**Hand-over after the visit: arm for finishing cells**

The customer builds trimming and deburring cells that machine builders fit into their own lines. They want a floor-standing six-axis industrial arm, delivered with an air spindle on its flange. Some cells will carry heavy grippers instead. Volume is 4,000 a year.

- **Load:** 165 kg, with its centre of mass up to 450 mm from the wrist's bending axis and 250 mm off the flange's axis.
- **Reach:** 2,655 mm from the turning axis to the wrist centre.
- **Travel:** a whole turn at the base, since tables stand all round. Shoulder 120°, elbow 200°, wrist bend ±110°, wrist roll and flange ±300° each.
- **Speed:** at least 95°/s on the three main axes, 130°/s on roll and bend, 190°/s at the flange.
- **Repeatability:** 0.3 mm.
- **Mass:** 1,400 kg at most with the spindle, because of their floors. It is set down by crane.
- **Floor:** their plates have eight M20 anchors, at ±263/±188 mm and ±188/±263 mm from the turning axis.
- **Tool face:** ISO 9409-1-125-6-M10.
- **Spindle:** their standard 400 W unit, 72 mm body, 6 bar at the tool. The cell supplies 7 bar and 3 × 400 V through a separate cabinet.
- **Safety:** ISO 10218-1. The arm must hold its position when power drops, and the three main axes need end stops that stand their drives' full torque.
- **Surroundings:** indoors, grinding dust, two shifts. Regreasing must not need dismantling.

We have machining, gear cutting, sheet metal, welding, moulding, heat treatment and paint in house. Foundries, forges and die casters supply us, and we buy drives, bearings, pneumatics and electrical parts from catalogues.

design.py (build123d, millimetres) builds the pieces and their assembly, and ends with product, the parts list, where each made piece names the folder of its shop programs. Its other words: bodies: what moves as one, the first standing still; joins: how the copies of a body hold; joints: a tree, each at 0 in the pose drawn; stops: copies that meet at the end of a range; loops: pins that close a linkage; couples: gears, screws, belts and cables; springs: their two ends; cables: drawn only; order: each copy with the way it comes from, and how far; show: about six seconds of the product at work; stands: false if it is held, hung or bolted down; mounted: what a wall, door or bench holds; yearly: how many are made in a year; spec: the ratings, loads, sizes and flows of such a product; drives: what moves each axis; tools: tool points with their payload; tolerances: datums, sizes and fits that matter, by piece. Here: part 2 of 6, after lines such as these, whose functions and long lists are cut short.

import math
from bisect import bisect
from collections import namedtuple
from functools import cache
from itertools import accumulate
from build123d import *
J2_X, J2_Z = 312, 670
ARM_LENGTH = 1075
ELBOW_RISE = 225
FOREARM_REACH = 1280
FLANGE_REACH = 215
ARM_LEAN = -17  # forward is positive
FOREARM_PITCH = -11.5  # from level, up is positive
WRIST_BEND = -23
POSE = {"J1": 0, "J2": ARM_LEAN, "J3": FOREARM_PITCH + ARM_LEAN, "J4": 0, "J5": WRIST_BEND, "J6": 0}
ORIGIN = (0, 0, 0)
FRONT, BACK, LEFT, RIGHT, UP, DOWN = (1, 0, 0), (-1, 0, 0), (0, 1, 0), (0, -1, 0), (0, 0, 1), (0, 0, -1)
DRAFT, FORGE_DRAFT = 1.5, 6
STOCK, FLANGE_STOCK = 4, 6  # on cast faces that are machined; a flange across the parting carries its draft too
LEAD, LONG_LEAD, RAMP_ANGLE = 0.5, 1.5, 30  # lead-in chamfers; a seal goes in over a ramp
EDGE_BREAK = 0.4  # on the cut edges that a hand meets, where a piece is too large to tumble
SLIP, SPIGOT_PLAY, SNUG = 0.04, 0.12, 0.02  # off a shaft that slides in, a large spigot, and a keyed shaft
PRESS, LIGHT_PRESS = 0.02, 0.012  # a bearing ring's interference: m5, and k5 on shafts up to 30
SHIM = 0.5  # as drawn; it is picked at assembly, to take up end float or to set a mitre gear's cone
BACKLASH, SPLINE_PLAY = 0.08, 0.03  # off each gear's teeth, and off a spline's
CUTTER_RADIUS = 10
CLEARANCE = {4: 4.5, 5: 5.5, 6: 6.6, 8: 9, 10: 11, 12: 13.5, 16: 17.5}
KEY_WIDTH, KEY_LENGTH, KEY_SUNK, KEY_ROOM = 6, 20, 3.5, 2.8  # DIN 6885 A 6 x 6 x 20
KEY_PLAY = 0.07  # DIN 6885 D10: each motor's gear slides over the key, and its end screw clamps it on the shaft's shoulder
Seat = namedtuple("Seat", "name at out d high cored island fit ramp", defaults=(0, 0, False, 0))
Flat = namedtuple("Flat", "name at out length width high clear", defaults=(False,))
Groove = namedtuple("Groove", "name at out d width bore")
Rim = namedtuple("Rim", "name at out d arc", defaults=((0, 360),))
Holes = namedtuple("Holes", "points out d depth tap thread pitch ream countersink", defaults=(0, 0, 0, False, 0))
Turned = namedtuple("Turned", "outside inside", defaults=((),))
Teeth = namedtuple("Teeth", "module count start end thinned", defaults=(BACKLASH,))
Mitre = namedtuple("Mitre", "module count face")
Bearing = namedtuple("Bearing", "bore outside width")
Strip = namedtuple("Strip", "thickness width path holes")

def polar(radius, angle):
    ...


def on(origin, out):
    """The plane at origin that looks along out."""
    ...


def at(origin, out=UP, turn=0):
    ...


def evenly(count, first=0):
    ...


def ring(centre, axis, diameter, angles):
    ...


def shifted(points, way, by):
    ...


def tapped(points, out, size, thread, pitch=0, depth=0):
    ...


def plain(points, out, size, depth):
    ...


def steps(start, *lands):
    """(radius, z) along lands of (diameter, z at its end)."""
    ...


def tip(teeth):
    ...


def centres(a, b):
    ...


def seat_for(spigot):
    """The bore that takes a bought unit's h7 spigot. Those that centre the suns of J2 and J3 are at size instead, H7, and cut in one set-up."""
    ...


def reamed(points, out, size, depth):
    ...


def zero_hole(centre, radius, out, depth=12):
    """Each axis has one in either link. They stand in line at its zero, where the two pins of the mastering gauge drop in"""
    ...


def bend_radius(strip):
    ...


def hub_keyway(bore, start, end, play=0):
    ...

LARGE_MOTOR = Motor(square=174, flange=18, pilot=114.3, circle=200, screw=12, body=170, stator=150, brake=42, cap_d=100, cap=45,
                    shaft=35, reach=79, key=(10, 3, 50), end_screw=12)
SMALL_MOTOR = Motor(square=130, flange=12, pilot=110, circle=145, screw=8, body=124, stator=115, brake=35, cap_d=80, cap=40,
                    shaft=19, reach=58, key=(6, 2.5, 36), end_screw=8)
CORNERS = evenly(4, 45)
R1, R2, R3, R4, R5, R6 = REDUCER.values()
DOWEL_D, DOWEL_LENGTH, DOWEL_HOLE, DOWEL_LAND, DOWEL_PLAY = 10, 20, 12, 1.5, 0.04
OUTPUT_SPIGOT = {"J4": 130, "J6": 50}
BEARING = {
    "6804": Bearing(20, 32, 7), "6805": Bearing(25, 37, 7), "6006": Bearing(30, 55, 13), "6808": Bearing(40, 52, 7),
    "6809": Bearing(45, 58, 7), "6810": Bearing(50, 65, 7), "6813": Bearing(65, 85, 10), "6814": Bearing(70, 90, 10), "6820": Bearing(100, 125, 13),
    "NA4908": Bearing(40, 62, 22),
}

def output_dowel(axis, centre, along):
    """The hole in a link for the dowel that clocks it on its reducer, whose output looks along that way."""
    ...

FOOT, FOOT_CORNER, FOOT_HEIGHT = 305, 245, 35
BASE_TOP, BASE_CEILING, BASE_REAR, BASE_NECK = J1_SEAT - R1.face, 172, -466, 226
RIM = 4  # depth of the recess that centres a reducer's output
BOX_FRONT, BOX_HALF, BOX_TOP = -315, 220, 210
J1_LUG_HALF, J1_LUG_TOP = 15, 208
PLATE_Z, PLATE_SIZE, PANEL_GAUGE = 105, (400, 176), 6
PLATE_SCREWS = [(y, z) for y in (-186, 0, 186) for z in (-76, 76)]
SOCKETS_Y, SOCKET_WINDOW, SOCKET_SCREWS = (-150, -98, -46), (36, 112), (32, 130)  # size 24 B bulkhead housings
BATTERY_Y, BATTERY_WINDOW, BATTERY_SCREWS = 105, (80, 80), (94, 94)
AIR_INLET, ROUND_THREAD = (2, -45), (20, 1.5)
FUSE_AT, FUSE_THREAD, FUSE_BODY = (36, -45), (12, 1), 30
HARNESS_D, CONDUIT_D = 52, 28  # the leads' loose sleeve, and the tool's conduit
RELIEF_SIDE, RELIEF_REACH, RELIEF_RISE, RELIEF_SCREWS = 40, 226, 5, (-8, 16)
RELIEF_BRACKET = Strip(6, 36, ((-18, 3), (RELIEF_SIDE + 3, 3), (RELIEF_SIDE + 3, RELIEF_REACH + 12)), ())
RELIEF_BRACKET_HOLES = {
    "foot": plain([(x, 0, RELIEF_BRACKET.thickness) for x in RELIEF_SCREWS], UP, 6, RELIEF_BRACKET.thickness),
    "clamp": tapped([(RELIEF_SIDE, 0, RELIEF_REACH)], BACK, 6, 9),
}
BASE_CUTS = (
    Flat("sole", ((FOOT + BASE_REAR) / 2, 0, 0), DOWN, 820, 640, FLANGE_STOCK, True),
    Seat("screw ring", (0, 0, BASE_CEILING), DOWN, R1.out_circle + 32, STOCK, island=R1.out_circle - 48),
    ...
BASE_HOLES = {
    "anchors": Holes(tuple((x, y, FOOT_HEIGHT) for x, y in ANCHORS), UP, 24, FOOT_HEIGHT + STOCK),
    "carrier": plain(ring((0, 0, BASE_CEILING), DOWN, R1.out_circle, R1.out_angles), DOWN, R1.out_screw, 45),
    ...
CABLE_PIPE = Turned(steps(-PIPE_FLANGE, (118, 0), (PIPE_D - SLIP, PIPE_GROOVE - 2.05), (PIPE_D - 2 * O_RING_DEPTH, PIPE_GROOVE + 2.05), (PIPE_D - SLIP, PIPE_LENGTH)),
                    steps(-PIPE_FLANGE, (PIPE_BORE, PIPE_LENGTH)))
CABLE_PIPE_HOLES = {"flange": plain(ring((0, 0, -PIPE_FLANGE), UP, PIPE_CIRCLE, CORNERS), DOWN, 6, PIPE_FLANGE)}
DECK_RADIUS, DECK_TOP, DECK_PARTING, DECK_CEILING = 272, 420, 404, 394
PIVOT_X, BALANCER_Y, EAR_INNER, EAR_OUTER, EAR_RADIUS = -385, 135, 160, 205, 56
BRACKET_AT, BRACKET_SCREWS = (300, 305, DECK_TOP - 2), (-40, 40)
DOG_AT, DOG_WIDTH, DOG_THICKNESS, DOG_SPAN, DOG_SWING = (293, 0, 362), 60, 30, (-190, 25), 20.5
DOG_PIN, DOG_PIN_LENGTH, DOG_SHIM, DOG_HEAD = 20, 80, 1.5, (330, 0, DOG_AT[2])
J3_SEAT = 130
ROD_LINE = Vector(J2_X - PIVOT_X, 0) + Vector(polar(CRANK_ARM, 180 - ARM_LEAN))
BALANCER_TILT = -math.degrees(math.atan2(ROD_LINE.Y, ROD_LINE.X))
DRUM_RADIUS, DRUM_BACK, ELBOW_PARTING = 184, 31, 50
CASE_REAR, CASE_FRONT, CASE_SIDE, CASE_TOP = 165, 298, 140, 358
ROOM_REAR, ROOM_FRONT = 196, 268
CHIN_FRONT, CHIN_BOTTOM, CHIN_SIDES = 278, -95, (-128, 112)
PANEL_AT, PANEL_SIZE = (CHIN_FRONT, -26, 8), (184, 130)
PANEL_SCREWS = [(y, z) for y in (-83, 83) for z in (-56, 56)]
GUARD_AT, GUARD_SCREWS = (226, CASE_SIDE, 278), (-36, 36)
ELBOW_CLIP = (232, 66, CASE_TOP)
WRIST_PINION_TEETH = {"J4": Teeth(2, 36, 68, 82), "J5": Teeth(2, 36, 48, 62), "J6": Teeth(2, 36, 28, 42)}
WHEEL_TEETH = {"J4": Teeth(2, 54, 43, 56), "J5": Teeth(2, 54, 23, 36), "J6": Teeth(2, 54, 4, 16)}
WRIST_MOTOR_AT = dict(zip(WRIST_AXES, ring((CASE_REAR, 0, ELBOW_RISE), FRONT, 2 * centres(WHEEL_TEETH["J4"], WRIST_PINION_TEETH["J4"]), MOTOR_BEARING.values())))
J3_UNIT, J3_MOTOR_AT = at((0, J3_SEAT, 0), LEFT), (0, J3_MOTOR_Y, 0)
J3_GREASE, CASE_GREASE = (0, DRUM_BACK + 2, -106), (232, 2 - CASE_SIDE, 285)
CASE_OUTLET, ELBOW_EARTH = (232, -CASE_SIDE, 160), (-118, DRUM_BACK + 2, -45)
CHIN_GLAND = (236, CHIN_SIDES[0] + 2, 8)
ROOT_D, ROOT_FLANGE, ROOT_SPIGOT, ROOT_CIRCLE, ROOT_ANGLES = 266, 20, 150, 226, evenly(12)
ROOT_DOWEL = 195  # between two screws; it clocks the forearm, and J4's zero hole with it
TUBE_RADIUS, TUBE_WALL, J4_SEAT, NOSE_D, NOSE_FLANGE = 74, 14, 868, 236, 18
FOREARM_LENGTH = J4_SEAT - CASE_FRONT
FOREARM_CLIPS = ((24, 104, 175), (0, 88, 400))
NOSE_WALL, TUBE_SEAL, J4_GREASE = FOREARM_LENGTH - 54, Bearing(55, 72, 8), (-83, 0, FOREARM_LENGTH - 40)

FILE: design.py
ELBOW_HOUSING_HOLES = {
    "J3 case": tapped(ring((0, J3_SEAT, 0), LEFT, R3.case_circle, R3.case_angles), LEFT, R3.case_screw, 28, depth=31.5),
    "J3 motor": tapped(ring(J3_MOTOR_AT, LEFT, LARGE_MOTOR.circle, CORNERS), RIGHT, LARGE_MOTOR.screw, 22.2, depth=25),
    "forearm": tapped(ring((CASE_FRONT, 0, ELBOW_RISE), FRONT, ROOT_CIRCLE, ROOT_ANGLES), FRONT, 12, 30.5, depth=34),
    "forearm dowel": reamed(ring((CASE_FRONT, 0, ELBOW_RISE), FRONT, ROOT_CIRCLE, [ROOT_DOWEL]), FRONT, DOWEL_D, DOWEL_HOLE),
    "wrist motors": tapped([p for c in WRIST_MOTOR_AT.values() for p in ring(c, FRONT, SMALL_MOTOR.circle, CORNERS)], BACK, SMALL_MOTOR.screw, 19),
    "panel": tapped([(CHIN_FRONT, PANEL_AT[1] + y, PANEL_AT[2] + z) for y, z in PANEL_SCREWS], FRONT, 6, 15),
    "guard": tapped([(*GUARD_AT[:2], GUARD_AT[2] + z) for z in GUARD_SCREWS], LEFT, 6, 15),
    "earth": tapped([ELBOW_EARTH], RIGHT, 6, 12),
    "outlet": tapped([CASE_OUTLET], RIGHT, 10, 11, 1, 38),
    "clip": tapped([ELBOW_CLIP], UP, 6, 12),
    "grease": tapped([J3_GREASE, CASE_GREASE], RIGHT, 10, 9, 1, 27),
    "gland": tapped([CHIN_GLAND], RIGHT, ROUND_THREAD[0], 12, ROUND_THREAD[1], 30),
    "J3 zero": zero_hole((0, J3_SEAT - 18, 0), DRUM_RADIUS - 1, BACK),
}
# The forearm's z runs along it from the root face, its x to the left and its y up.
FOREARM_TURNS = (
    Seat("spigot end", (0, 0, -6), DOWN, ROOT_SPIGOT + 16, FLANGE_STOCK, 72),
    Seat("root face", ORIGIN, DOWN, ROOT_D + 4, 6, island=ROOT_SPIGOT - SPIGOT_PLAY, fit=True),
    Seat("rear wheel bearing", (0, 0, 5), DOWN, BEARING["6814"].outside, 11, 72, fit=True),
    Seat("front wheel bearing", (0, 0, 44 + SHIM), DOWN, BEARING["6813"].outside, 39 + SHIM, 72, fit=True),
    Seat("shaft way", (0, 0, 60), DOWN, 80, 16 - SHIM, 72),
    Seat("nose face", (0, 0, FOREARM_LENGTH), UP, NOSE_D + 4, FLANGE_STOCK, R4.pilot - 12),
    Seat("J4 pilot", (0, 0, FOREARM_LENGTH - 10), UP, seat_for(R4.pilot), 10, R4.pilot - 12, fit=True),
    Seat("wall face", (0, 0, NOSE_WALL), UP, 96, FOREARM_LENGTH - 10 - NOSE_WALL, 60),
    Seat("tube seal", (0, 0, NOSE_WALL - TUBE_SEAL.width), UP, TUBE_SEAL.outside, TUBE_SEAL.width, 60, fit=True),
)
FOREARM_BACK_FACES = (
    Seat("root screw face", (0, 0, ROOT_FLANGE), UP, ROOT_D + 4, FLANGE_STOCK, island=ROOT_CIRCLE - 26),
    Seat("nose screw face", (0, 0, FOREARM_LENGTH - NOSE_FLANGE), DOWN, NOSE_D + 4, FLANGE_STOCK, island=R4.case_circle - 19),
)
FOREARM_RIMS = (
    Rim("root face", ORIGIN, DOWN, ROOT_D), Rim("root screw face", (0, 0, ROOT_FLANGE), UP, ROOT_D),
    Rim("nose screw face", (0, 0, FOREARM_LENGTH - NOSE_FLANGE), DOWN, NOSE_D), Rim("nose face", (0, 0, FOREARM_LENGTH), UP, NOSE_D),
)
FOREARM_CUTS = (*(Seat("clip pad", p, LEFT, 44, STOCK) for p in FOREARM_CLIPS), Seat("nipple face", J4_GREASE, BACK, 24, 14))
FOREARM_HOLES = {
    "root": plain(ring((0, 0, ROOT_FLANGE), UP, ROOT_CIRCLE, ROOT_ANGLES), UP, 12, ROOT_FLANGE),
    "dowel": reamed(ring(ORIGIN, UP, ROOT_CIRCLE, [ROOT_DOWEL]), DOWN, DOWEL_D, DOWEL_HOLE),
    "nose": plain(ring((0, 0, FOREARM_LENGTH - NOSE_FLANGE), UP, R4.case_circle, R4.case_angles), DOWN, R4.case_screw, NOSE_FLANGE),
    "clips": tapped(FOREARM_CLIPS, LEFT, 6, 13),
    "equipment": tapped([(TUBE_RADIUS + 3, 0, z) for z in (210, 270)], FRONT, 8, 10),
    "grease": tapped([J4_GREASE], BACK, 10, 9, 1, 26),
    "J4 zero": zero_hole((0, 0, FOREARM_LENGTH - NOSE_FLANGE / 2), NOSE_D / 2, BACK),
}
CABLE_GUARD = Strip(3, 112, ((-14, 1.5), (36, 1.5), (36, 68), (12, 68)), tuple((0, 14, y, CLEARANCE[6]) for y in GUARD_SCREWS))

# Each wheel has two bearings: J4's in the forearm, J5's in the J4 wheel, J6's in the rear wall and the J5 wheel. Their z runs forward from that wall
PINION_LENGTH = 82
WRIST_PINION = {axis: Turned(steps(0, (34, t.start), (tip(t), t.end), *([(34, PINION_LENGTH)] if t.end < PINION_LENGTH else [])),
                             steps(0, (SMALL_MOTOR.shaft, PINION_LENGTH))) for axis, t in WRIST_PINION_TEETH.items()}
PINION_KEYWAY = hub_keyway(SMALL_MOTOR.shaft, 0, PINION_LENGTH, KEY_PLAY)
Tube = namedtuple("Tube", "d wall start end")
DRIVE_TUBE = {"J4": Tube(55, 6, 312.5, 894.5), "J5": Tube(40, 4, 316.5, 1013.5), "J6": Tube(22, 4, 276.5, 1020.5)}
TUBE_LENGTH = {axis: shaft.end - shaft.start for axis, shaft in DRIVE_TUBE.items()}
TUBE_LAND, LAND_PLAY = 100, 0.05  # ground at the front, for the seal and for the steady bearing
# The tubes float in greased, side-fitting involute splines: module and teeth. With the gears they leave 1.4 minutes of arc free at J6.
SPLINE = {"J4": (1, 53), "J4 nose": (1, 50), "J5": (1, 33), "J6": (0.8, 19)}
SPLINE_BORE = {"J4": 52.4, "J4 nose": 49.4, "J5": 32.4, "J6": 14}
SPLINE_LENGTH, HOB_ROOM = 30, 12


def spline(axis, start, end):
    return Teeth(*SPLINE[axis], start, end, SPLINE_PLAY)


def neck_d(teeth):
    return teeth.module * (teeth.count - 2.6)


def splined_stub(teeth):
    """The neck in which the hob runs out, the teeth, and a cone that finds the J6 tube up to 4 off centre."""
    return (*steps(teeth.start - HOB_ROOM, (neck_d(teeth), teeth.start), (tip(teeth), teeth.end - 4)), (3.5, teeth.end + 6))


J4_SPLINES = [spline("J4", 0, SPLINE_LENGTH), spline("J4 nose", TUBE_LENGTH["J4"] - SPLINE_LENGTH, TUBE_LENGTH["J4"])]
# The seal's lip clears the nose's teeth by 1.4 and climbs a ramp of 20 degrees onto its land, which is induction-hardened to 55 HRC and plunge-ground for 7.6 m/s.
SEAL_LAND, RAMP_FOOT = TUBE_SEAL.bore - 0.15, J4_SPLINES[1].start - HOB_ROOM
SEAL_RAMP = ((SEAL_LAND / 2, RAMP_FOOT - 10), (neck_d(J4_SPLINES[1]) / 2, RAMP_FOOT))
# The J5 tube is too long for the lathe: its splines are on two ends, whose press fits hold 240 N m against a peak of 27.
END_SPLINE, END_REACH, END_SPIGOT, END_SEAT, END_PRESS = spline("J5", 0, SPLINE_LENGTH), 46, 36, 32.3, 0.06
SPLINED_END = Turned(((tip(END_SPLINE) / 2 - LONG_LEAD, 0), *steps(LONG_LEAD, (tip(END_SPLINE), SPLINE_LENGTH), (neck_d(END_SPLINE), SPLINE_LENGTH + HOB_ROOM),
                                                                  (39, END_REACH), (END_SEAT + END_PRESS, END_REACH + END_SPIGOT))),
                     (*steps(0, (25, END_REACH + END_SPIGOT - 4)), (14.5, END_REACH + END_SPIGOT)))
J5_TUBE = Turned(steps(0, (DRIVE_TUBE["J5"].d, TUBE_LENGTH["J5"] - TUBE_LAND), (DRIVE_TUBE["J5"].d - LAND_PLAY, TUBE_LENGTH["J5"])),
                 steps(0, (END_SEAT, END_SPIGOT + 2), (DRIVE_TUBE["J5"].d - 2 * DRIVE_TUBE["J5"].wall, TUBE_LENGTH["J5"] - END_SPIGOT - 2), (END_SEAT, TUBE_LENGTH["J5"])))
# So is the J6 tube: its splines are broached into two hubs, 1.2 times their size deep and out into a groove. The press fits hold 160 N m against a peak of 26.
HUB_SPLINE, HUB_GROOVE, HUB_DEPTH, HUB_REACH, HUB_SPIGOT, HUB_SEAT, HUB_PRESS = spline("J6", 10, 30), 17.5, 38, 44, 30, 14.3, 0.04
SPLINED_HUB = Turned(steps(0, (DRIVE_TUBE["J6"].d, HUB_REACH), (HUB_SEAT + HUB_PRESS, HUB_REACH + HUB_SPIGOT)),
                     steps(0, (HUB_GROOVE, HUB_SPLINE.start), (SPLINE_BORE["J6"], HUB_SPLINE.end), (HUB_GROOVE, HUB_DEPTH), (0, HUB_REACH + HUB_SPIGOT)))
J6_TUBE = Turned(steps(0, (DRIVE_TUBE["J6"].d, TUBE_LENGTH["J6"])),
                 steps(0, (HUB_SEAT, HUB_SPIGOT + 2), (DRIVE_TUBE["J6"].d - 2 * DRIVE_TUBE["J6"].wall, TUBE_LENGTH["J6"] - HUB_SPIGOT - 2), (HUB_SEAT, TUBE_LENGTH["J6"])))
WHEEL_SPLINE = {"J4": spline("J4", 118, 147), "J5": spline("J5", 76, 105), "J6": spline("J6", 48, 67)}
ANVIL_WAY = 30  # through the J5 wheel, a tube backs the 6805's inner ring while the J6 wheel is pressed in
# A pronged anvil reaches through these to the 6810's outer ring while the J4 wheel is pressed on
J5_WHEEL_HOLES = {"anvil": Holes(ring((0, 0, WHEEL_TEETH["J5"].start), UP, 67, evenly(8)), DOWN, 10, WHEEL_TEETH["J5"].end - WHEEL_TEETH["J5"].start)}
WHEEL = {
    "J4": Turned(steps(43, (tip(WHEEL_TEETH["J4"]), 56), (76, 96), (70 + PRESS, 107), (69, 136), (65 + PRESS, 146)),
                 steps(43, (65 - PRESS / 2, 50), (60, 96), (58, 105), (46, 116), (59, 121), (SPLINE_BORE["J4"], 146))),
    "J5": Turned(steps(23, (tip(WHEEL_TEETH["J5"]), 36), (55, 43), (50 + PRESS, 51), (49, 97), (45 + PRESS, 104)),
                 steps(23, (37 - PRESS / 2, 30), (33, 32), (ANVIL_WAY, 74), (38, 79), (SPLINE_BORE["J5"], 104))),
    "J6": Turned((*steps(-7, (20 + LIGHT_PRESS, 0), (24, 4), (tip(WHEEL_TEETH["J6"]), 16), (29, 23), (25 + LIGHT_PRESS, 30), (21, 36)),
                  *splined_stub(WHEEL_SPLINE["J6"]))),
}

# ---------------------------------------------------------------- wrist: both frames have their origin at the wrist centre

WRIST_REAR = J4_SEAT + R4.face - FOREARM_REACH
WRIST_FLANGE_D, WRIST_FLANGE = 206, 56
NECK = ((79, -277, 0), (62, -258, 40), (57, -205, 120), (47, -165, 80), (44, -85, 200), (44, -20, 0))
WRIST_DRUM, J5_SEAT, NOSE_RADIUS, NOSE_SIDE = 110, -92, 50, 66
J5_UNIT = at((0, J5_SEAT, 0), RIGHT)
DRUM_HOLES = ring(ORIGIN, RIGHT, 2, (120, 140))  # the ways that two equipment holes look out of the drum
NECK_BOSS = (-173, 0, 54)  # for equipment; a screw blanks its thread
LARGE_MITRE, SMALL_MITRE = Mitre(3, 22, 12), Mitre(3, 15, 8.5)
MITRE_PRESSURE, MITRE_TIP, MITRE_FLANK, MITRE_ROOT, MITRE_RIM = 25, 2.4, -2.3, -3.3, -4.5
# The pinions' sleeve sits in two pilots that are bored in one set-up, one at its flange and one round the front bearing
# The shim under its flange sets the J5 pinion's cone, and is changed with no bearing disturbed.
SLEEVE_FACE, SLEEVE_RIM, SLEEVE_CIRCLE, SLEEVE_ROOT, SLEEVE_NOSE = 319, 106, 93, 80, 72
SLEEVE_FLANGE = (SLEEVE_FACE + SHIM, SLEEVE_FACE + SHIM + 8)
NOSE_PILOT = Seat("nose pilot", (-40, 0, 0), BACK, SLEEVE_NOSE, 34, SLEEVE_NOSE - 5)
SHANK_START = {"cross": 34, "J5": 54}  # from the cone's apex to the shoulder
SHANK_JOURNAL, SHANK_KEY, SHANK_LENGTH = 25.5, 41, 54
HUB_END = SHANK_START["cross"] + SHANK_LENGTH + 1
FIRST_SPUR_TEETH, SECOND_SPUR_TEETH = Teeth(2, 52, 77, HUB_END), Teeth(2, 44, 77, HUB_END)
LAYSHAFT_X = centres(FIRST_SPUR_TEETH, SECOND_SPUR_TEETH)
J6_SEAT, GEAR_ARM_SIDES, GEAR_ROOM_FLOOR = 150, (55, 104), 74
J6_UNIT = at((J6_SEAT, 0, 0), FRONT)
GEAR_ARM = ((-66, 0, 0), (-64, -44, 22), (-26, -68, 30), (42, -70, 60), (148, -52, 14), (149.5, 0, 0), (148, 52, 14), (42, 70, 60), (-26, 68, 30), (-64, 44, 22))
GEAR_COVER_SCREWS = [(x, side * z) for x, z in ((-52, 38), (30, 60), (135, 42)) for side in (1, -1)]
GEAR_COVER_GAUGE, GASKET_GAUGE, GASKET_FITTED = 6, 1, 0.8
SPUR_ROOMS = ((0, tip(FIRST_SPUR_TEETH) + 3), (LAYSHAFT_X, tip(SECOND_SPUR_TEETH) + 2))  # x and diameter, as milled
SPUR_CORES = (*((x, diameter - 2 * STOCK) for x, diameter in SPUR_ROOMS), (FIRST_SPUR_TEETH.module * FIRST_SPUR_TEETH.count / 2, 28))
COLLAR_FACE, COLLAR_D, HEAD_SEAL = 47, 104, Bearing(75, 90, 8)
WRIST_OUTLET, HEAD_OUTLET = (0, 0, -NOSE_RADIUS), (LAYSHAFT_X, -6, -33)
J4_OUTLET = (WRIST_REAR + 13, 0, -WRIST_FLANGE_D / 2)
HEAD_SHOULDER = NOSE_SIDE - BEARING["6814"].width - 1  # the head's bearing floats by 1 on the body, so that the J5 reducer alone locates the fork
SPIGOT_ROOT = COLLAR_FACE - 1.5
YOKE_FACE, YOKE_THICKNESS, LUG_REAR = J5_SEAT - R5.face + RIM, 22, 116
YOKE_SCREWS = [(133, z) for z in (-36, -12, 12, 36)]
# The yoke is screwed to reducer and lug first; then both pin holes are reamed through it and the lug together
# The two dowels carry J5's peak with 16 kN each
YOKE_PINS, YOKE_PIN, YOKE_PIN_LENGTH, LUG_HALF = [(133, z) for z in (-54, 54)], 12, 40, 66
FLANGE_THICKNESS = FLANGE_REACH - J6_SEAT - R6.face
TOOL_CIRCLE, TOOL_ANGLES, TOOL_PILOT = 125, evenly(6, 30), 80  # ISO 9409-1-125-6-M10


def cone_distance(mitre):
    return mitre.module * mitre.count / math.sqrt(2)


def mitre_point(mitre, toe, height):
    """(radius, z) at that height above the pitch cone, on the heel or the toe; the apex is the origin."""
    length = cone_distance(mitre)
    shrink = (1 - toe * mitre.face / length) / math.sqrt(2)
    return shrink * (length + height), shrink * (length - height)


def mitre_head(mitre):
    """The blank's outside; it starts at the level of the toe's tips."""
    return tuple(mitre_point(mitre, toe, height) for toe, height in ((1, MITRE_TIP), (0, MITRE_TIP), (0, MITRE_RIM)))


def mitre_shaft(mitre, shoulder):
    head = mitre_head(mitre)
    return Turned((*head, *steps(head[-1][1], (36, shoulder - SHIM), (30 + LIGHT_PRESS, shoulder + SHANK_JOURNAL), (20 - SNUG, shoulder + SHANK_LENGTH))), dished(mitre))


def dished(mitre, *lands):
    """The hollow in front of the toe, and the bore that follows it."""
    rim, floor = mitre_point(mitre, 1, MITRE_TIP), mitre_point(mitre, 1, MITRE_RIM)
    return ((rim[0] - LEAD, rim[1]), floor, *(steps(floor[1], *lands) or [(0, floor[1])]))


def cross_shaft_seat(x, mouth):
    """Two 6006 bearings between a shoulder and a DIN 472 circlip."""
    start = SHANK_START["cross"]
    return (Seat("cross shaft bearings", (x, start, 0), LEFT, BEARING["6006"].outside, mouth - start, fit=True),
            Seat("mitre way", (x, start - 9, 0), LEFT, 50, 9), Groove("circlip groove", (x, start + 26, 0), LEFT, 58, 2.15, 55))


MITRE_SHAFT = {"cross": mitre_shaft(SMALL_MITRE, SHANK_START["cross"]), "J5": mitre_shaft(LARGE_MITRE, SHANK_START["J5"])}
MITRE_SHAFT_HOLES = {name: {"end": tapped([(0, 0, start + SHANK_LENGTH)], UP, 8, 16)} for name, start in SHANK_START.items()}
J5_PINION_SHAFT = Turned((*mitre_head(LARGE_MITRE), *steps(mitre_head(LARGE_MITRE)[-1][1], (55, 42), (50 + PRESS, 50), (49, 203), (45 + PRESS, 210), (42.5, 211.85), (44.8, 250))),
                         dished(LARGE_MITRE, (37, 42), (33, 44), (25, 198), (28, 200), (32, 209), (SPLINE_BORE["J5"], 220), (38, 225), (SPLINE_BORE["J5"], 250)))
PINION_SPLINE = {"J5": spline("J5", 222, 250), "J6": spline("J6", 227, 243)}
J6_PINION_SHAFT = Turned((*mitre_head(SMALL_MITRE), *steps(mitre_head(SMALL_MITRE)[-1][1], (29, 35 - SHIM), (25 + LIGHT_PRESS, 42), (23, 200), (20 + LIGHT_PRESS, 207),
                                                           (19, 208.3), (19.9, 215)), *splined_stub(PINION_SPLINE["J6"])), dished(SMALL_MITRE))
PINION_SLEEVE = Turned(steps(42, (SLEEVE_NOSE - SNUG, 286), (SLEEVE_ROOT - SLIP, SLEEVE_FLANGE[0]), (SLEEVE_RIM, SLEEVE_FLANGE[1])),
                       steps(42, (BEARING["6810"].outside, 49), (60, 52), (54, 203), (BEARING["6809"].outside, 210), (62, SLEEVE_FLANGE[1])))
PINION_SLEEVE_HOLES = {"flange": plain(ring((0, 0, SLEEVE_FLANGE[1]), UP, SLEEVE_CIRCLE, CORNERS), UP, 5, 8)}
FIRST_SPUR = Turned(steps(60, (37, 67), (40 + PRESS, 75), (44, 77), (tip(FIRST_SPUR_TEETH), HUB_END)), steps(60, (20, HUB_END)))
SECOND_SPUR = Turned(steps(60, (37, 77), (tip(SECOND_SPUR_TEETH), HUB_END)), steps(60, (20, HUB_END)))
SPUR_KEYWAY = hub_keyway(20, 60, HUB_END)

# The head's seal runs on a hardened, plunge-ground sleeve
SEAL_SLEEVE = Turned((*steps(SPIGOT_ROOT, (HEAD_SEAL.bore, HEAD_SHOULDER - LONG_LEAD)), (HEAD_SEAL.bore / 2 - 0.8, HEAD_SHOULDER)),
                     steps(SPIGOT_ROOT, (BEARING["6814"].bore - SLIP - LIGHT_PRESS, HEAD_SHOULDER)))

WRIST_BODY_CUTS = (
    Seat("rear face", (WRIST_REAR, 0, 0), BACK, WRIST_FLANGE_D + 4, FLANGE_STOCK, 72),
    Seat("J4 pilot", (-SLEEVE_FACE, 0, 0), BACK, seat_for(OUTPUT_SPIGOT["J4"]), -WRIST_REAR - SLEEVE_FACE, 72, fit=True),
    Seat("sleeve seat", (-SLEEVE_FACE + 35, 0, 0), BACK, SLEEVE_ROOT, 35, 72, fit=True),
    Seat("J5 face", (0, J5_SEAT, 0), RIGHT, 2 * WRIST_DRUM + 4, FLANGE_STOCK, R5.pilot - 10),
    Seat("J5 pilot", (0, J5_SEAT + R5.sunk + 1, 0), RIGHT, seat_for(R5.pilot), R5.sunk + 1, R5.pilot - 20, fit=True),
    Seat("spigot end", (0, NOSE_SIDE, 0), LEFT, 90, STOCK + 1),
    Seat("head bearing", (0, SPIGOT_ROOT, 0), LEFT, 112, NOSE_SIDE - SPIGOT_ROOT, island=BEARING["6814"].bore - SNUG, fit=True),
    *cross_shaft_seat(0, NOSE_SIDE),
    Rim("rear face", (WRIST_REAR, 0, 0), BACK, WRIST_FLANGE_D),
    Rim("J5 face", (0, J5_SEAT, 0), RIGHT, 2 * WRIST_DRUM),
)
WRIST_BODY_BACK_FACES = (
    Seat("screw face", (WRIST_REAR + WRIST_FLANGE, 0, 0), FRONT, WRIST_FLANGE_D + 4, FLANGE_STOCK, island=R4.out_circle - 23),
    Rim("screw face", (WRIST_REAR + WRIST_FLANGE, 0, 0), FRONT, WRIST_FLANGE_D),
)
WRIST_BODY_HOLES = {
    "J4 output": plain(ring((WRIST_REAR + WRIST_FLANGE, 0, 0), FRONT, R4.out_circle, R4.out_angles), FRONT, R4.out_screw, WRIST_FLANGE),
    "sleeve": tapped(ring((-SLEEVE_FACE, 0, 0), BACK, SLEEVE_CIRCLE, CORNERS), BACK, 5, 11),
    "J5 case": tapped(ring((0, J5_SEAT, 0), RIGHT, R5.case_circle, R5.case_angles), RIGHT, R5.case_screw, 16),
    "outlet": tapped([WRIST_OUTLET], DOWN, 10, 14, 1),
    "neck": tapped([NECK_BOSS], UP, 6, 9.5, depth=11),
    "J4 outlet": tapped([J4_OUTLET], DOWN, 10, 11, 1, 40),
    "J4 dowel": output_dowel("J4", (WRIST_REAR, 0, 0), FRONT),
    "J4 zero": zero_hole((WRIST_REAR + 20, 0, 0), WRIST_FLANGE_D / 2, RIGHT),
    "J5 zero": zero_hole((0, J5_SEAT + 16, 0), WRIST_DRUM, DOWN),
    **{f"drum {k}": tapped(shifted([(0, J5_SEAT + 27, 0)], out, WRIST_DRUM), out, 6, 10) for k, out in enumerate(DRUM_HOLES, 1)},
}
WRIST_HEAD_CUTS = (
    Flat("cover face", (41, GEAR_ARM_SIDES[1], 0), LEFT, 240, 160, STOCK + 1, True),
    *(Seat("spur room", (x, GEAR_ROOM_FLOOR, 0), LEFT, diameter, GEAR_ARM_SIDES[1] - GEAR_ROOM_FLOOR) for x, diameter in SPUR_ROOMS),
    *cross_shaft_seat(LAYSHAFT_X, GEAR_ROOM_FLOOR),
    Seat("collar face", (0, COLLAR_FACE, 0), RIGHT, COLLAR_D + 4, STOCK + 1),
    Seat("head bearing", (0, NOSE_SIDE, 0), RIGHT, BEARING["6814"].outside - PRESS, NOSE_SIDE - COLLAR_FACE, fit=True),
    Seat("inner ring relief", (0, NOSE_SIDE + 1.5, 0), RIGHT, 84, 1.5),
    Seat("spur bearing", (0, GEAR_ROOM_FLOOR + 1.5, 0), RIGHT, BEARING["6808"].outside, GEAR_ROOM_FLOOR - NOSE_SIDE, fit=True),
    Flat("yoke face", (135, YOKE_FACE, 0), RIGHT, 60, 2 * LUG_HALF + 26, STOCK + 1),
    Flat("J6 face", (J6_SEAT, -15, 0), FRONT, 260, 210, FLANGE_STOCK, True),
    Seat("J6 pilot", (J6_SEAT - R6.sunk - 1, 0, 0), FRONT, seat_for(R6.pilot), R6.sunk + 1, 50, fit=True),
    Rim("collar face", (0, COLLAR_FACE, 0), RIGHT, COLLAR_D),
)
WRIST_HEAD_HOLES = {
    "cover": tapped([(x, GEAR_ARM_SIDES[1], z) for x, z in GEAR_COVER_SCREWS], LEFT, 6, 12),
    "yoke": tapped([(x, YOKE_FACE, z) for x, z in YOKE_SCREWS], RIGHT, 12, 22),
    "J6 case": tapped(ring((J6_SEAT, 0, 0), FRONT, R6.case_circle, R6.case_angles), FRONT, R6.case_screw, 13),
    "outlet": tapped([HEAD_OUTLET], DOWN, 10, 10, 1),
    "yoke pins": reamed([(x, YOKE_FACE, z) for x, z in YOKE_PINS], RIGHT, YOKE_PIN, YOKE_PIN_LENGTH / 2 + 2),
    "J6 zero": zero_hole((J6_SEAT - 9, 0, 0), R6.outside / 2, DOWN),
}
# The yoke's z runs outward from the face that lies on the head's lug.
WRIST_YOKE_CUTS = (
    Flat("inner face", (29, 0, 0), DOWN, 280, 220, STOCK, True),
    Seat("J5 recess", (0, 0, RIM), DOWN, seat_for(R5.output), RIM, fit=True),
    Flat("outer face", (29, 0, YOKE_THICKNESS), UP, 280, 220, STOCK, True),
)
WRIST_YOKE_HOLES = {
    "J5 output": plain(ring((0, 0, YOKE_THICKNESS), UP, R5.out_circle, R5.out_angles), UP, R5.out_screw, YOKE_THICKNESS),
    "lug": plain([(x, z, YOKE_THICKNESS) for x, z in YOKE_SCREWS], UP, 12, YOKE_THICKNESS),
    "grease": tapped([(0, 0, YOKE_THICKNESS)], UP, 10, 9, 1, YOKE_THICKNESS),
    "pins": reamed([(x, z, 0) for x, z in YOKE_PINS], DOWN, YOKE_PIN, YOKE_THICKNESS + 1),
    "J5 dowel": output_dowel("J5", (0, 0, RIM), UP),
    "J5 zero": zero_hole((0, 0, 10), R5.output / 2 + 12, RIGHT),
}
COVER_PANEL = Flat("sunk panel", (66, 0, GEAR_COVER_GAUGE - 1), UP, 92, 88, 1)
GEAR_COVER_HOLES = {"grease": tapped([(LAYSHAFT_X / 2, 0, COVER_PANEL.at[2])], UP, 10, 8, 1)}  # over the spurs' mesh
TOOL_FLANGE = Turned(steps(0, (160, FLANGE_THICKNESS)),
                     steps(0, (OUTPUT_SPIGOT["J6"], 7), (0, FLANGE_THICKNESS - 8), (TOOL_PILOT, FLANGE_THICKNESS)))
FLANGE_SCREWS = ring((0, 0, FLANGE_THICKNESS - 9), UP, R6.out_circle, R6.out_angles)
TOOL_FLANGE_CUTS = tuple(Seat("counterbore", p, UP, 14, 9) for p in FLANGE_SCREWS)
TOOL_FLANGE_HOLES = {
    "J6 output": plain(FLANGE_SCREWS, UP, R6.out_screw, FLANGE_THICKNESS - 9),
    "tool": tapped(ring((0, 0, FLANGE_THICKNESS), UP, TOOL_CIRCLE, TOOL_ANGLES), UP, 10, 18, depth=FLANGE_THICKNESS),
    "dowel": reamed([(TOOL_CIRCLE / 2, 0, FLANGE_THICKNESS)], UP, DOWEL_D, DOWEL_HOLE),
    "J6 dowel": output_dowel("J6", ORIGIN, UP),
    "J6 zero": zero_hole((0, 0, 8), TOOL_FLANGE.outside[0][0], RIGHT, 7),
}

# ---------------------------------------------------------------- tool: its frame stands level, on the swivel screw

SWIVEL_REACH, ADAPTER_PLATE, TONGUE, TONGUE_SPAN = 62, 12, 24, (24, 86)
TOOL_ADAPTER = Turned(steps(-6, (TOOL_PILOT - SPIGOT_PLAY, 0), (148, ADAPTER_PLATE), (96, 20), (48, TONGUE_SPAN[1])))
TOOL_ADAPTER_HOLES = {
    "flange": plain(ring((0, 0, ADAPTER_PLATE), UP, TOOL_CIRCLE, TOOL_ANGLES), UP, 10, ADAPTER_PLATE),
    "dowel": Holes(((TOOL_CIRCLE / 2, 0, ADAPTER_PLATE),), UP, 10, ADAPTER_PLATE + 1, ream=True),
    "swivel": tapped([(TONGUE / 2, 0, SWIVEL_REACH)], FRONT, 12, TONGUE + 4),
}
SPINDLE_X, SPINDLE_D, SPINDLE_SPAN, SPINDLE_CAP = 122, 72, (-110, 70), 24
CLAMP_HEIGHT, CLAMP_SIDE, CLAMP_EAR, CLAMP_SLIT = 50, 36, 16, 2
CLAMP_OUTLINE = ((-22, TONGUE / 2, 3), (62, TONGUE / 2, 12), (84, -42, 20), (SPINDLE_X - CLAMP_EAR, -44, 11), (SPINDLE_X - CLAMP_EAR, -68, 3),
                 (SPINDLE_X + CLAMP_EAR, -68, 3), (SPINDLE_X + CLAMP_EAR, -44, 11), (SPINDLE_X + 45, -30, 24), (SPINDLE_X + 45, 45, 40),
                 (96, 45, 30), (78, CLAMP_SIDE, 20), (-22, CLAMP_SIDE, 3))
POST_X, POST_HEIGHT, POST_GAUGE, POST_SCREWS = 42, 276, 8, (-14, 14)
# The gland stands upright on a bracket; the conduit comes down through the post's top leg and is gripped over 56 of its length.
GLAND_OFFSET, GLAND_THREAD, GLAND_SEAT, GLAND_FLOOR, GLAND_LENGTH = 34, (25, 1.5), 196, 16, 72
VALVE_Z, VALVE_SCREWS = 168, (-9, 9)
SPINDLE_CLAMP_CUTS = (Seat("spindle bore", (SPINDLE_X, 0, -CLAMP_HEIGHT / 2 - 1), UP, SPINDLE_D, CLAMP_HEIGHT + 1, fit=True),)
PINCH_SCREWS = tuple((SPINDLE_X + CLAMP_EAR, -59, z) for z in (-13, 13))
SPINDLE_CLAMP_HOLES = {
    "swivel": plain([(0, CLAMP_SIDE, 0)], LEFT, 12, CLAMP_SIDE - TONGUE / 2),
    "post": tapped([(POST_X, CLAMP_SIDE, z) for z in POST_SCREWS], LEFT, 8, 15),
    "pinch": plain(PINCH_SCREWS, FRONT, 6, CLAMP_EAR),
    "pinch thread": tapped(shifted(PINCH_SCREWS, BACK, CLAMP_EAR), FRONT, 6, CLAMP_EAR + 2),
}
HOSE_POST = Strip(POST_GAUGE, 40, ((-27, POST_GAUGE / 2), (POST_HEIGHT, POST_GAUGE / 2), (POST_HEIGHT, -GLAND_OFFSET - 22)), ())

HOSE_POST_HOLES = {
    "foot": plain([(z, 0, POST_GAUGE) for z in POST_SCREWS], UP, 8, POST_GAUGE),
    "valve": plain([(VALVE_Z, y, POST_GAUGE) for y in VALVE_SCREWS], UP, 4, POST_GAUGE),
    "bracket": plain([(GLAND_SEAT + 32, y, POST_GAUGE) for y in VALVE_SCREWS], UP, 6, POST_GAUGE),
    "conduit": Holes(((POST_HEIGHT + POST_GAUGE / 2, 0, -GLAND_OFFSET),), FRONT, CONDUIT_D + 1, POST_GAUGE),
}
GLAND_BRACKET = Strip(6, 36, ((GLAND_SEAT - 3, -GLAND_OFFSET - 20), (GLAND_SEAT - 3, -3), (GLAND_SEAT + 44, -3)), ())
GLAND_BRACKET_HOLES = {
    "post": tapped(shifted(HOSE_POST_HOLES["bracket"].points, DOWN, POST_GAUGE), UP, 6, 9),
    "gland": tapped([(GLAND_SEAT, 0, -GLAND_OFFSET)], FRONT, GLAND_THREAD[0], 10, GLAND_THREAD[1]),
}

# ---------------------------------------------------------------- frames of the links as they stand

ROBOT = Rot(0, 0, -90)
ARM = ROBOT * Pos(J2_X, 0, J2_Z) * Rot(0, ARM_LEAN, 0)
ELBOW = ARM * Pos(0, 0, ARM_LENGTH) * Rot(0, -POSE["J3"], 0)
WRIST = ELBOW * Pos(FOREARM_REACH, 0, ELBOW_RISE)
HAND = WRIST * Rot(0, -WRIST_BEND, 0)
TOOL = HAND * Pos(FLANGE_REACH + SWIVEL_REACH, 0, 0) * Rot(0, FOREARM_PITCH + WRIST_BEND, 0)
BALANCER = ROBOT * Pos(PIVOT_X, BALANCER_Y, J2_Z) * Rot(0, BALANCER_TILT, 0) * at(ORIGIN, FRONT)
FOREARM = ELBOW * at((CASE_FRONT, 0, ELBOW_RISE), FRONT)
WHEELS = ELBOW * at((ROOM_REAR, 0, ELBOW_RISE), FRONT)
YOKE = HAND * at((0, YOKE_FACE, 0), RIGHT)
FLANGE = HAND * at((J6_SEAT + R6.face, 0, 0), FRONT)
ADAPTER = FLANGE * Pos(0, 0, FLANGE_THICKNESS)
GEAR_COVER = HAND * at((0, GEAR_ARM_SIDES[1] + GASKET_FITTED, 0), LEFT)
BRACKET = ROBOT * at(BRACKET_AT, UP, 90)
REAR_PLATE = ROBOT * at((BASE_REAR - PANEL_GAUGE, 0, PLATE_Z), FRONT)
RELIEF = REAR_PLATE * Pos(0, RELIEF_RISE, PANEL_GAUGE)
POST = TOOL * at((POST_X, CLAMP_SIDE, 0), LEFT, -90)
EYE = BALANCER * Pos(0, 0, ROD_LINE.length) * Rot(0, -90, 0) * Rot(180, 0, 0)


# ---------------------------------------------------------------- shapes that the pieces share

def closed(corners):
    """The face inside corners that are one point, or the three points of an arc."""
    edges = []
    for here, after in zip(corners, (*corners[1:], corners[0])):
        if len(here) == 3:
            edges.append(Edge.make_three_point_arc(*here))
        edges.append(Edge.make_line(here[-1], after[0]))
    return Face(Wire(edges))


def outline(points):
    """The face inside points of (x, y) or (x, y, corner radius); a face is taken as it is."""
    if isinstance(points, Face):
        return points
    corners = []
    for before, here, after in zip((points[-1], *points[:-1]), points, (*points[1:], points[0])):
        corner, radius = Vector(here[:2]), here[2] if len(here) > 2 else 0
        back, ahead = (Vector(before[:2]) - corner).normalized(), (Vector(after[:2]) - corner).normalized()
        half = math.radians(back.get_angle(ahead)) / 2
        if radius:
            crown = corner + (back + ahead).normalized() * radius * (1 / math.sin(half) - 1)
            corners.append((corner + back * radius / math.tan(half), crown, corner + ahead * radius / math.tan(half)))
        else:
            corners.append((corner,))
    face = closed(corners)
    return face if face.normal_at().Z > 0 else outline(points[::-1])


def oblong(x0, x1, y0, y1, radius):
    return (x0, y0, radius), (x1, y0, radius), (x1, y1, radius), (x0, y1, radius)


def wrapped(*circles):
    """The face that a band makes round circles of (x, y, radius), listed anticlockwise."""
    normals = [math.degrees(math.atan2(b[1] - a[1], b[0] - a[0]) - math.acos((a[2] - b[2]) / math.dist(a[:2], b[:2])))
               for a, b in zip(circles, (*circles[1:], circles[0]))]
    corners = []
    for (x, y, radius), start, end in zip(circles, (normals[-1], *normals), normals):
        angles = (start, start + (end - start) % 360 / 2, end) if radius else (0,)
        corners.append([Vector(x, y) + Vector(polar(radius, a)) for a in angles])
    return closed(corners)


def spun(points, origin=ORIGIN, axis=UP):
    """Points of (radius, z) revolved about an axis."""
    return on(origin, axis) * Solid.revolve(Plane.XZ * outline(points), 360, Axis.Z)


def rod(diameter, start, end, origin=ORIGIN, axis=UP):
    return Solid.make_cylinder(diameter / 2, end - start, on(origin, axis).offset(start))


def prism(points, start, end, plane=Plane.XY):
    return Solid.extrude(plane.offset(start) * outline(points), plane.z_dir * (end - start))


def drafted(points, plane, depth, edge, angle):
    """One side of a drawn shape; depth is negative below the plane."""
    way = plane.z_dir * math.copysign(1, depth)
    with BuildPart() as solid:
        add(Solid.extrude(plane * outline(points), plane.z_dir * depth))
        draft([f for f in solid.faces() if abs(f.normal_at().dot(way)) < 0.5], Plane(plane.origin, z_dir=way), angle)
        if edge:
            fillet(solid.faces().sort_by(Axis(plane.origin, way))[-1].edges(), min(edge, abs(depth) - 1))
    return solid.part


def drawn(points, parting, below, above, edge=0, angle=DRAFT):
    """An outline on the parting plane, drawn both ways with draft; edge rounds its far rims."""
    with BuildPart() as solid:
        add([drafted(points, parting, depth, edge, angle) for depth in (above, -below) if depth])
    return solid.part


def slab(points, plane, start, end, parting, edge=0):
    """An outline that stands across the parting plane; its two flat sides close in from there with draft."""
    foot = plane.origin - parting.z_dir * parting.to_local_coords(plane.origin).Z
    across = Plane(foot, x_dir=plane.z_dir, z_dir=plane.z_dir.cross(parting.z_dir))
    middle, reach = (start + end) / 2, (end - start) / 2 / math.tan(math.radians(DRAFT))
    with BuildPart() as solid:
        add(prism(points, start - 1, end + 1, plane))
        add(prism(((start, 0), (middle, -reach), (end, 0), (middle, reach)), -2000, 2000, across), mode=Mode.INTERSECT)
        if edge:
            sides = [f for f in solid.faces() if abs(f.normal_at().dot(plane.z_dir)) > 0.99]
            rims = [e for f in sides for e in f.edges()]
            fillet([e for e in rims if abs(parting.to_local_coords(e.center()).Z) > 0.1], edge)
    return solid.part


def side_slab(points, right, left, parting_z, edge=0):
    """A slab of (x, z) points between two y, for a mould that parts at a height."""
    return slab(points, Plane.XZ, -left, -right, Plane.XY.offset(parting_z), edge)


def flange(diameter, start, end, axis, parting):
    """A disc that stands across the parting plane, with draft on both faces."""
    return slab(Face(Wire.make_circle(diameter / 2)), on(ORIGIN, axis), start, end, parting)


def stub(diameter, height, origin, out, taper=5):
    """A tapered boss or core print whose small end lies at origin."""
    root = diameter / 2 + height * math.tan(math.radians(taper))
    return spun(((0, -height), (root, -height), (diameter / 2, 0), (0, 0)), origin, out)


def cutter(cut):
    """The room that one machined feature takes."""
    if isinstance(cut, Flat):
        return prism(oblong(-cut.length / 2, cut.length / 2, -cut.width / 2, cut.width / 2, CUTTER_RADIUS), 0, cut.high, on(cut.at, cut.out))
    if isinstance(cut, Groove):
        return rod(cut.d, 0, cut.width, cut.at, cut.out)
    if isinstance(cut, Rim):
        corner = outline([(cut.d / 2 + x * EDGE_BREAK, z * EDGE_BREAK) for x, z in ((-2, 1), (2, -3), (2, 1))])
        return at(cut.at, cut.out, cut.arc[0]) * Solid.revolve(Plane.XZ * corner, cut.arc[1] - cut.arc[0], Axis.Z)
    inner, outer, top = cut.island / 2, cut.d / 2, cut.high
    mouth = [(outer, top), (inner, top)]
    long, wide = (cut.ramp, cut.ramp * math.tan(math.radians(RAMP_ANGLE))) if cut.ramp else (LEAD, LEAD)
    if cut.fit and cut.island:
        mouth[1:] = [(inner - wide, top), (inner, top - long)]
    elif cut.fit:
        mouth[:1] = [(outer, top - long), (outer + wide, top)]
    return spun(((inner, 0), (outer, 0), *mouth), cut.at, cut.out)


def drills(holes):
    """The room that a set of holes takes; threads are plain, at their major diameter."""
    lands = [(holes.d, -holes.thread), (holes.tap, 0)] if holes.tap else [(holes.d, 0)]
    *wall, (radius, _) = steps(-holes.depth, *lands)
    mouth = [(radius, radius - holes.countersink / 2), (holes.countersink / 2, 0)] if holes.countersink else [(radius, 0)]
    return [spun(((0, -holes.depth), *wall, *mouth, (0, 0)), point, holes.out) for point in holes.points]


def machine(cuts=(), holes=None):
    """Takes the cuts and holes off the part that is being built."""
    if cuts:
        add([cutter(cut) for cut in cuts], mode=Mode.SUBTRACT)
    if holes:
        add([drill for pattern in holes.values() for drill in drills(pattern)], mode=Mode.SUBTRACT)


def section_of(shape):
    """The closed (radius, z) section of a turned shape, its square outer corners chamfered."""
    inside = shape.inside or ((0, shape.outside[0][1]),)
    if inside[-1][1] < shape.outside[-1][1]:
        inside = (*inside, (0, shape.outside[-1][1]))
    corners, points = [Vector(p) for p in (*shape.outside, *inside[::-1])], []
    for before, here, after in zip((corners[-1], *corners[:-1]), corners, (*corners[1:], corners[0])):
        back, ahead = before - here, after - here
        if here.X > 0 and abs(back.dot(ahead)) < 1e-6 and ahead.cross(back).Z > 0 and min(back.length, ahead.length) > 1.6:
            points += [here + back.normalized() * LEAD, here + ahead.normalized() * LEAD]
        else:
            points.append(here)
    return [(p.X, p.Y) for p in points]


def half_tooth(radius, module, count, pressure, backlash):
    """Half the angle that an involute tooth spans at a radius."""
    pitch, angle = module * count / 2, math.radians(pressure)
    roll = math.acos(min(pitch * math.cos(angle) / radius, 1))
    return math.degrees((math.pi * module / 2 - backlash) / (2 * pitch) + math.tan(angle) - angle - math.tan(roll) + roll)


def toothed(teeth):
    """The face of a spur gear with a tooth on +x."""
    pitch = teeth.module * teeth.count / 2
    root = pitch - 1.25 * teeth.module
    radii = (max(pitch * math.cos(math.radians(20)), pitch - 0.9 * teeth.module), pitch, pitch + teeth.module + 0.05)
    halves = [half_tooth(r, teeth.module, teeth.count, 20, teeth.thinned) for r in radii]
    foot = halves[0] + math.degrees(0.16 * teeth.module / root)
    edges = []
    for angle in evenly(teeth.count):
        rising, falling = ([polar(r, angle + side * h) for r, h in zip(radii, halves)] for side in (-1, 1))
        edges += [Edge.make_line(polar(root, angle - foot), rising[0]), Edge.make_three_point_arc(*rising), Edge.make_line(rising[2], falling[2]),
                  Edge.make_three_point_arc(*falling[::-1]), Edge.make_line(falling[0], polar(root, angle + foot)),
                  Edge.make_line(polar(root, angle + foot), polar(root, angle + 360 / teeth.count - foot))]
    return Face(Wire(edges))


def tooth_gaps(teeth):
    rim = Face(Wire.make_circle(tip(teeth) / 2 + 1), [toothed(teeth).outer_wire()])
    return Solid.extrude(Pos(0, 0, teeth.start) * rim, (0, 0, teeth.end - teeth.start))


def mitre_gap(mitre, shrink=1.0):
    """Flank, top, flank and root of the gap on +x, on the back cone or shrunk toward the apex."""
    length, virtual = cone_distance(mitre), mitre.count * math.sqrt(2)
    back = Plane(Vector(1, 0, 1).normalized() * length, x_dir=(1, 0, -1), z_dir=(1, 0, 1))
    flank = [polar(length + h, 180 / virtual - half_tooth(length + h, mitre.module, virtual, MITRE_PRESSURE, BACKLASH)) for h in (MITRE_FLANK, 0, 3)]
    left, right = ([back.from_local_coords((x - length, side * y)) * shrink for x, y in flank] for side in (1, -1))
    root = back.from_local_coords((MITRE_ROOT, 0)) * shrink
    return [Edge.make_three_point_arc(*left), Edge.make_line(left[2], right[2]), Edge.make_three_point_arc(*right[::-1]),
            Edge.make_three_point_arc(right[0], root, left[0])]


def mitre_gaps(mitre):
    gap = Solid.make_loft([Wire(mitre_gap(mitre, shrink)) for shrink in (0.95 - mitre.face / cone_distance(mitre), 1.05)], ruled=True)
    return [Rot(0, 0, angle) * gap for angle in evenly(mitre.count)]


def key_seat(diameter, z):
    """Where a key lies in a shaft: on its +x side, along z."""
    return Plane((diameter / 2 - KEY_SUNK, 0, z), x_dir=UP, z_dir=FRONT)


def key_slot(diameter, z):
    with BuildPart() as slot:
        with BuildSketch(key_seat(diameter, z)):
            SlotOverall(KEY_LENGTH, KEY_WIDTH)
        extrude(amount=KEY_WIDTH)
    return slot.part


def hexagon(across):
    return [polar(across / math.sqrt(3), a) for a in evenly(6)]


def spline_section(teeth):
    """The section of the hole that takes a spline."""
    return toothed(teeth._replace(thinned=0))


def spline_socket(teeth):
    return prism(spline_section(teeth), teeth.start, teeth.end)


def turned(shape, teeth=(), keyway=None, less=(), cuts=(), holes=None):
    """A turned piece with its hobbed teeth, broached keyway, milled features and holes."""
    with BuildPart() as piece:
        revolve(Plane.XZ * outline(section_of(shape)), Axis.Z)
        for gear in teeth:
            add(tooth_gaps(gear), mode=Mode.SUBTRACT)
        if keyway:
            with BuildSketch(Plane.XY.offset(keyway.start)):
                Rectangle(keyway.reach, keyway.width, align=(Align.MIN, Align.CENTER))
            extrude(amount=keyway.end - keyway.start, mode=Mode.SUBTRACT)
        if less:
            add(list(less), mode=Mode.SUBTRACT)
        machine(cuts, holes)
    return piece.part


def bent(strip, holes=None):
    path, gauge = [Vector(p) for p in strip.path], strip.thickness
    legs = [(b - a).normalized() for a, b in zip(path, path[1:])]
    faces = {1: [], -1: []}
    for corner, before, after in zip(path, (legs[0], *legs), (*legs, legs[-1])):
        turn = round(before.cross(after).Z)
        normal = (before + after if turn else after).rotate(Axis.Z, 90) * gauge / 2
        for side, points in faces.items():
            point = corner + normal * side
            points.append((point.X, point.Y, abs(turn) * (bend_radius(strip) + (0 if turn == side else gauge))))
    with BuildPart() as piece:
        extrude(Plane.XZ * outline(faces[-1] + faces[1][::-1]), strip.width / 2, both=True)
        for leg, along, y, diameter in strip.holes:
            centre = path[leg] + legs[leg] * along
            add(rod(diameter, -gauge, gauge, (centre.X, y, centre.Y), (-legs[leg].Y, 0, legs[leg].X)), mode=Mode.SUBTRACT)
        machine(holes=holes)
    return piece.part


def grid(spacing, centre=(0, 0)):
    return [(centre[0] + sx * spacing[0] / 2, centre[1] + sy * spacing[1] / 2) for sx in (-1, 1) for sy in (-1, 1)]


# ---------------------------------------------------------------- base

BASE_PARTING = Plane.XY.offset(-STOCK)
PLATE_FITTINGS = [*(p for y in SOCKETS_Y for p in grid(SOCKET_SCREWS, (y, 0))), *grid(BATTERY_SCREWS, (BATTERY_Y, 0))]
EARTH_STUD = (14, 48)
CONNECTOR_PLATE_HOLES = {
    "fittings": tapped([(*p, 0) for p in PLATE_FITTINGS], DOWN, 4, 8),
    "earth": tapped([(*EARTH_STUD, PANEL_GAUGE)], UP, 6, 9),
    "relief": tapped([(x, RELIEF_RISE, PANEL_GAUGE) for x in RELIEF_SCREWS], UP, 6, 9),
    "air": tapped([(*AIR_INLET, 0)], DOWN, ROUND_THREAD[0], 10, ROUND_THREAD[1]),
    "fuse": tapped([(*FUSE_AT, 0)], DOWN, FUSE_THREAD[0], 9, FUSE_THREAD[1]),
}


@cache
def base_outside():
    top = BASE_TOP + RIM + STOCK
    foot = [(*tuple(Vector(FOOT, y).rotate(Axis.Z, a))[:2], 25) for a in evenly(4) for y in (-FOOT_CORNER, FOOT_CORNER)]
    with BuildPart() as base:
        add(drawn(foot, BASE_PARTING, 0, FOOT_HEIGHT + STOCK, 6))
        add(spun(((0, 30), (284, 30), (258, 44, 20), (228, 160, 60), (BASE_NECK, top), (0, top))))
        add(drawn(oblong(BASE_REAR - 5.5, BOX_FRONT, -BOX_HALF, BOX_HALF, 20), BASE_PARTING, 0, BOX_TOP + STOCK, 10, 1))
        add(drawn(oblong(BOX_FRONT - 30, -180, -112, 112, 20), BASE_PARTING, 0, 160, 14))  # cable tunnel
        add(drawn(oblong(BOX_FRONT - 14, -200, -J1_LUG_HALF - 1.5, J1_LUG_HALF + 1.5, 3), Plane.XY.offset(150), 0, J1_LUG_TOP - 150))  # J1 stop
        for angle in CORNERS:
            add(Rot(0, 0, angle) * side_slab(((215, 20), (365, 20), (215, 175)), -12, 12, -STOCK, 4))  # ribs
    return base.part


@cache
def base_room():
    with BuildPart() as room:
        add(spun(((0, -10), (242, -10), (241, 40, 30), (210, BASE_CEILING - STOCK, 12), (36, BASE_CEILING - STOCK, 4), (34, 230), (0, 230))))
        add(prism(oblong(-204, 204, 14, BOX_TOP - 14, 10), BASE_REAR + 22, BOX_FRONT - 16, Plane.YZ))
        add(prism(oblong(-172, 172, PLATE_Z - 68, PLATE_Z + 68, 10), BASE_REAR - 20, BASE_REAR + 30, Plane.YZ))
        add(prism(oblong(-94, 94, 20, 140, 14), BOX_FRONT - 30, -170, Plane.YZ))
    return room.part


def make_base():
    with BuildPart() as base:
        add(base_outside())
        add(base_room(), mode=Mode.SUBTRACT)
        machine(BASE_CUTS, BASE_HOLES)
        chamfer(base.faces().sort_by(Axis.Z)[0].outer_wire().edges(), EDGE_BREAK)
    return base.part


def connector_plate_blank():
    with BuildSketch() as blank:
        RectangleRounded(*PLATE_SIZE, 8)
        with Locations(*[(y, 0) for y in SOCKETS_Y]):
            RectangleRounded(*SOCKET_WINDOW, 3, mode=Mode.SUBTRACT)
        with Locations((BATTERY_Y, 0)):
            RectangleRounded(*BATTERY_WINDOW, 3, mode=Mode.SUBTRACT)
        with Locations(*PLATE_SCREWS):
            Circle(CLEARANCE[6] / 2, mode=Mode.SUBTRACT)
    return blank.face()


def make_connector_plate():
    with BuildPart() as plate:
        extrude(connector_plate_blank(), PANEL_GAUGE)
        chamfer(plate.faces().sort_by(Axis.Z)[0].outer_wire().edges(), EDGE_BREAK)
        machine(holes=CONNECTOR_PLATE_HOLES)
    return plate.part


def make_relief_bracket():
    return bent(RELIEF_BRACKET, RELIEF_BRACKET_HOLES)


def make_cable_pipe():
    return turned(CABLE_PIPE, holes=CABLE_PIPE_HOLES)


# ---------------------------------------------------------------- turret

TURRET_PARTING = Plane.XY.offset(DECK_PARTING)
SHOULDER_CORNERS = ((108, DECK_TOP + 28, 18), (328, DECK_TOP + 28, 18))


def dog_pocket():
    """It widens downward; its cheeks lie along the dog at each end of its swing."""
    x, _, z = DOG_AT
    swing = math.radians(DOG_SWING)
    waist, mouth = (DOG_WIDTH / 2 / math.cos(swing) + drop * math.tan(swing) for drop in (28, 64))
    half = DOG_THICKNESS / 2 + DOG_SHIM
    rows = ((z + 35, half, waist - 1.6), (z - 28, half + 1.6, waist), (z - 64, half + 2.5, mouth))
    return Solid.make_loft([Pos(0, 0, level) * outline(oblong(x - deep, x + deep, -wide, wide, 0)).outer_wire() for level, deep, wide in rows], ruled=True)
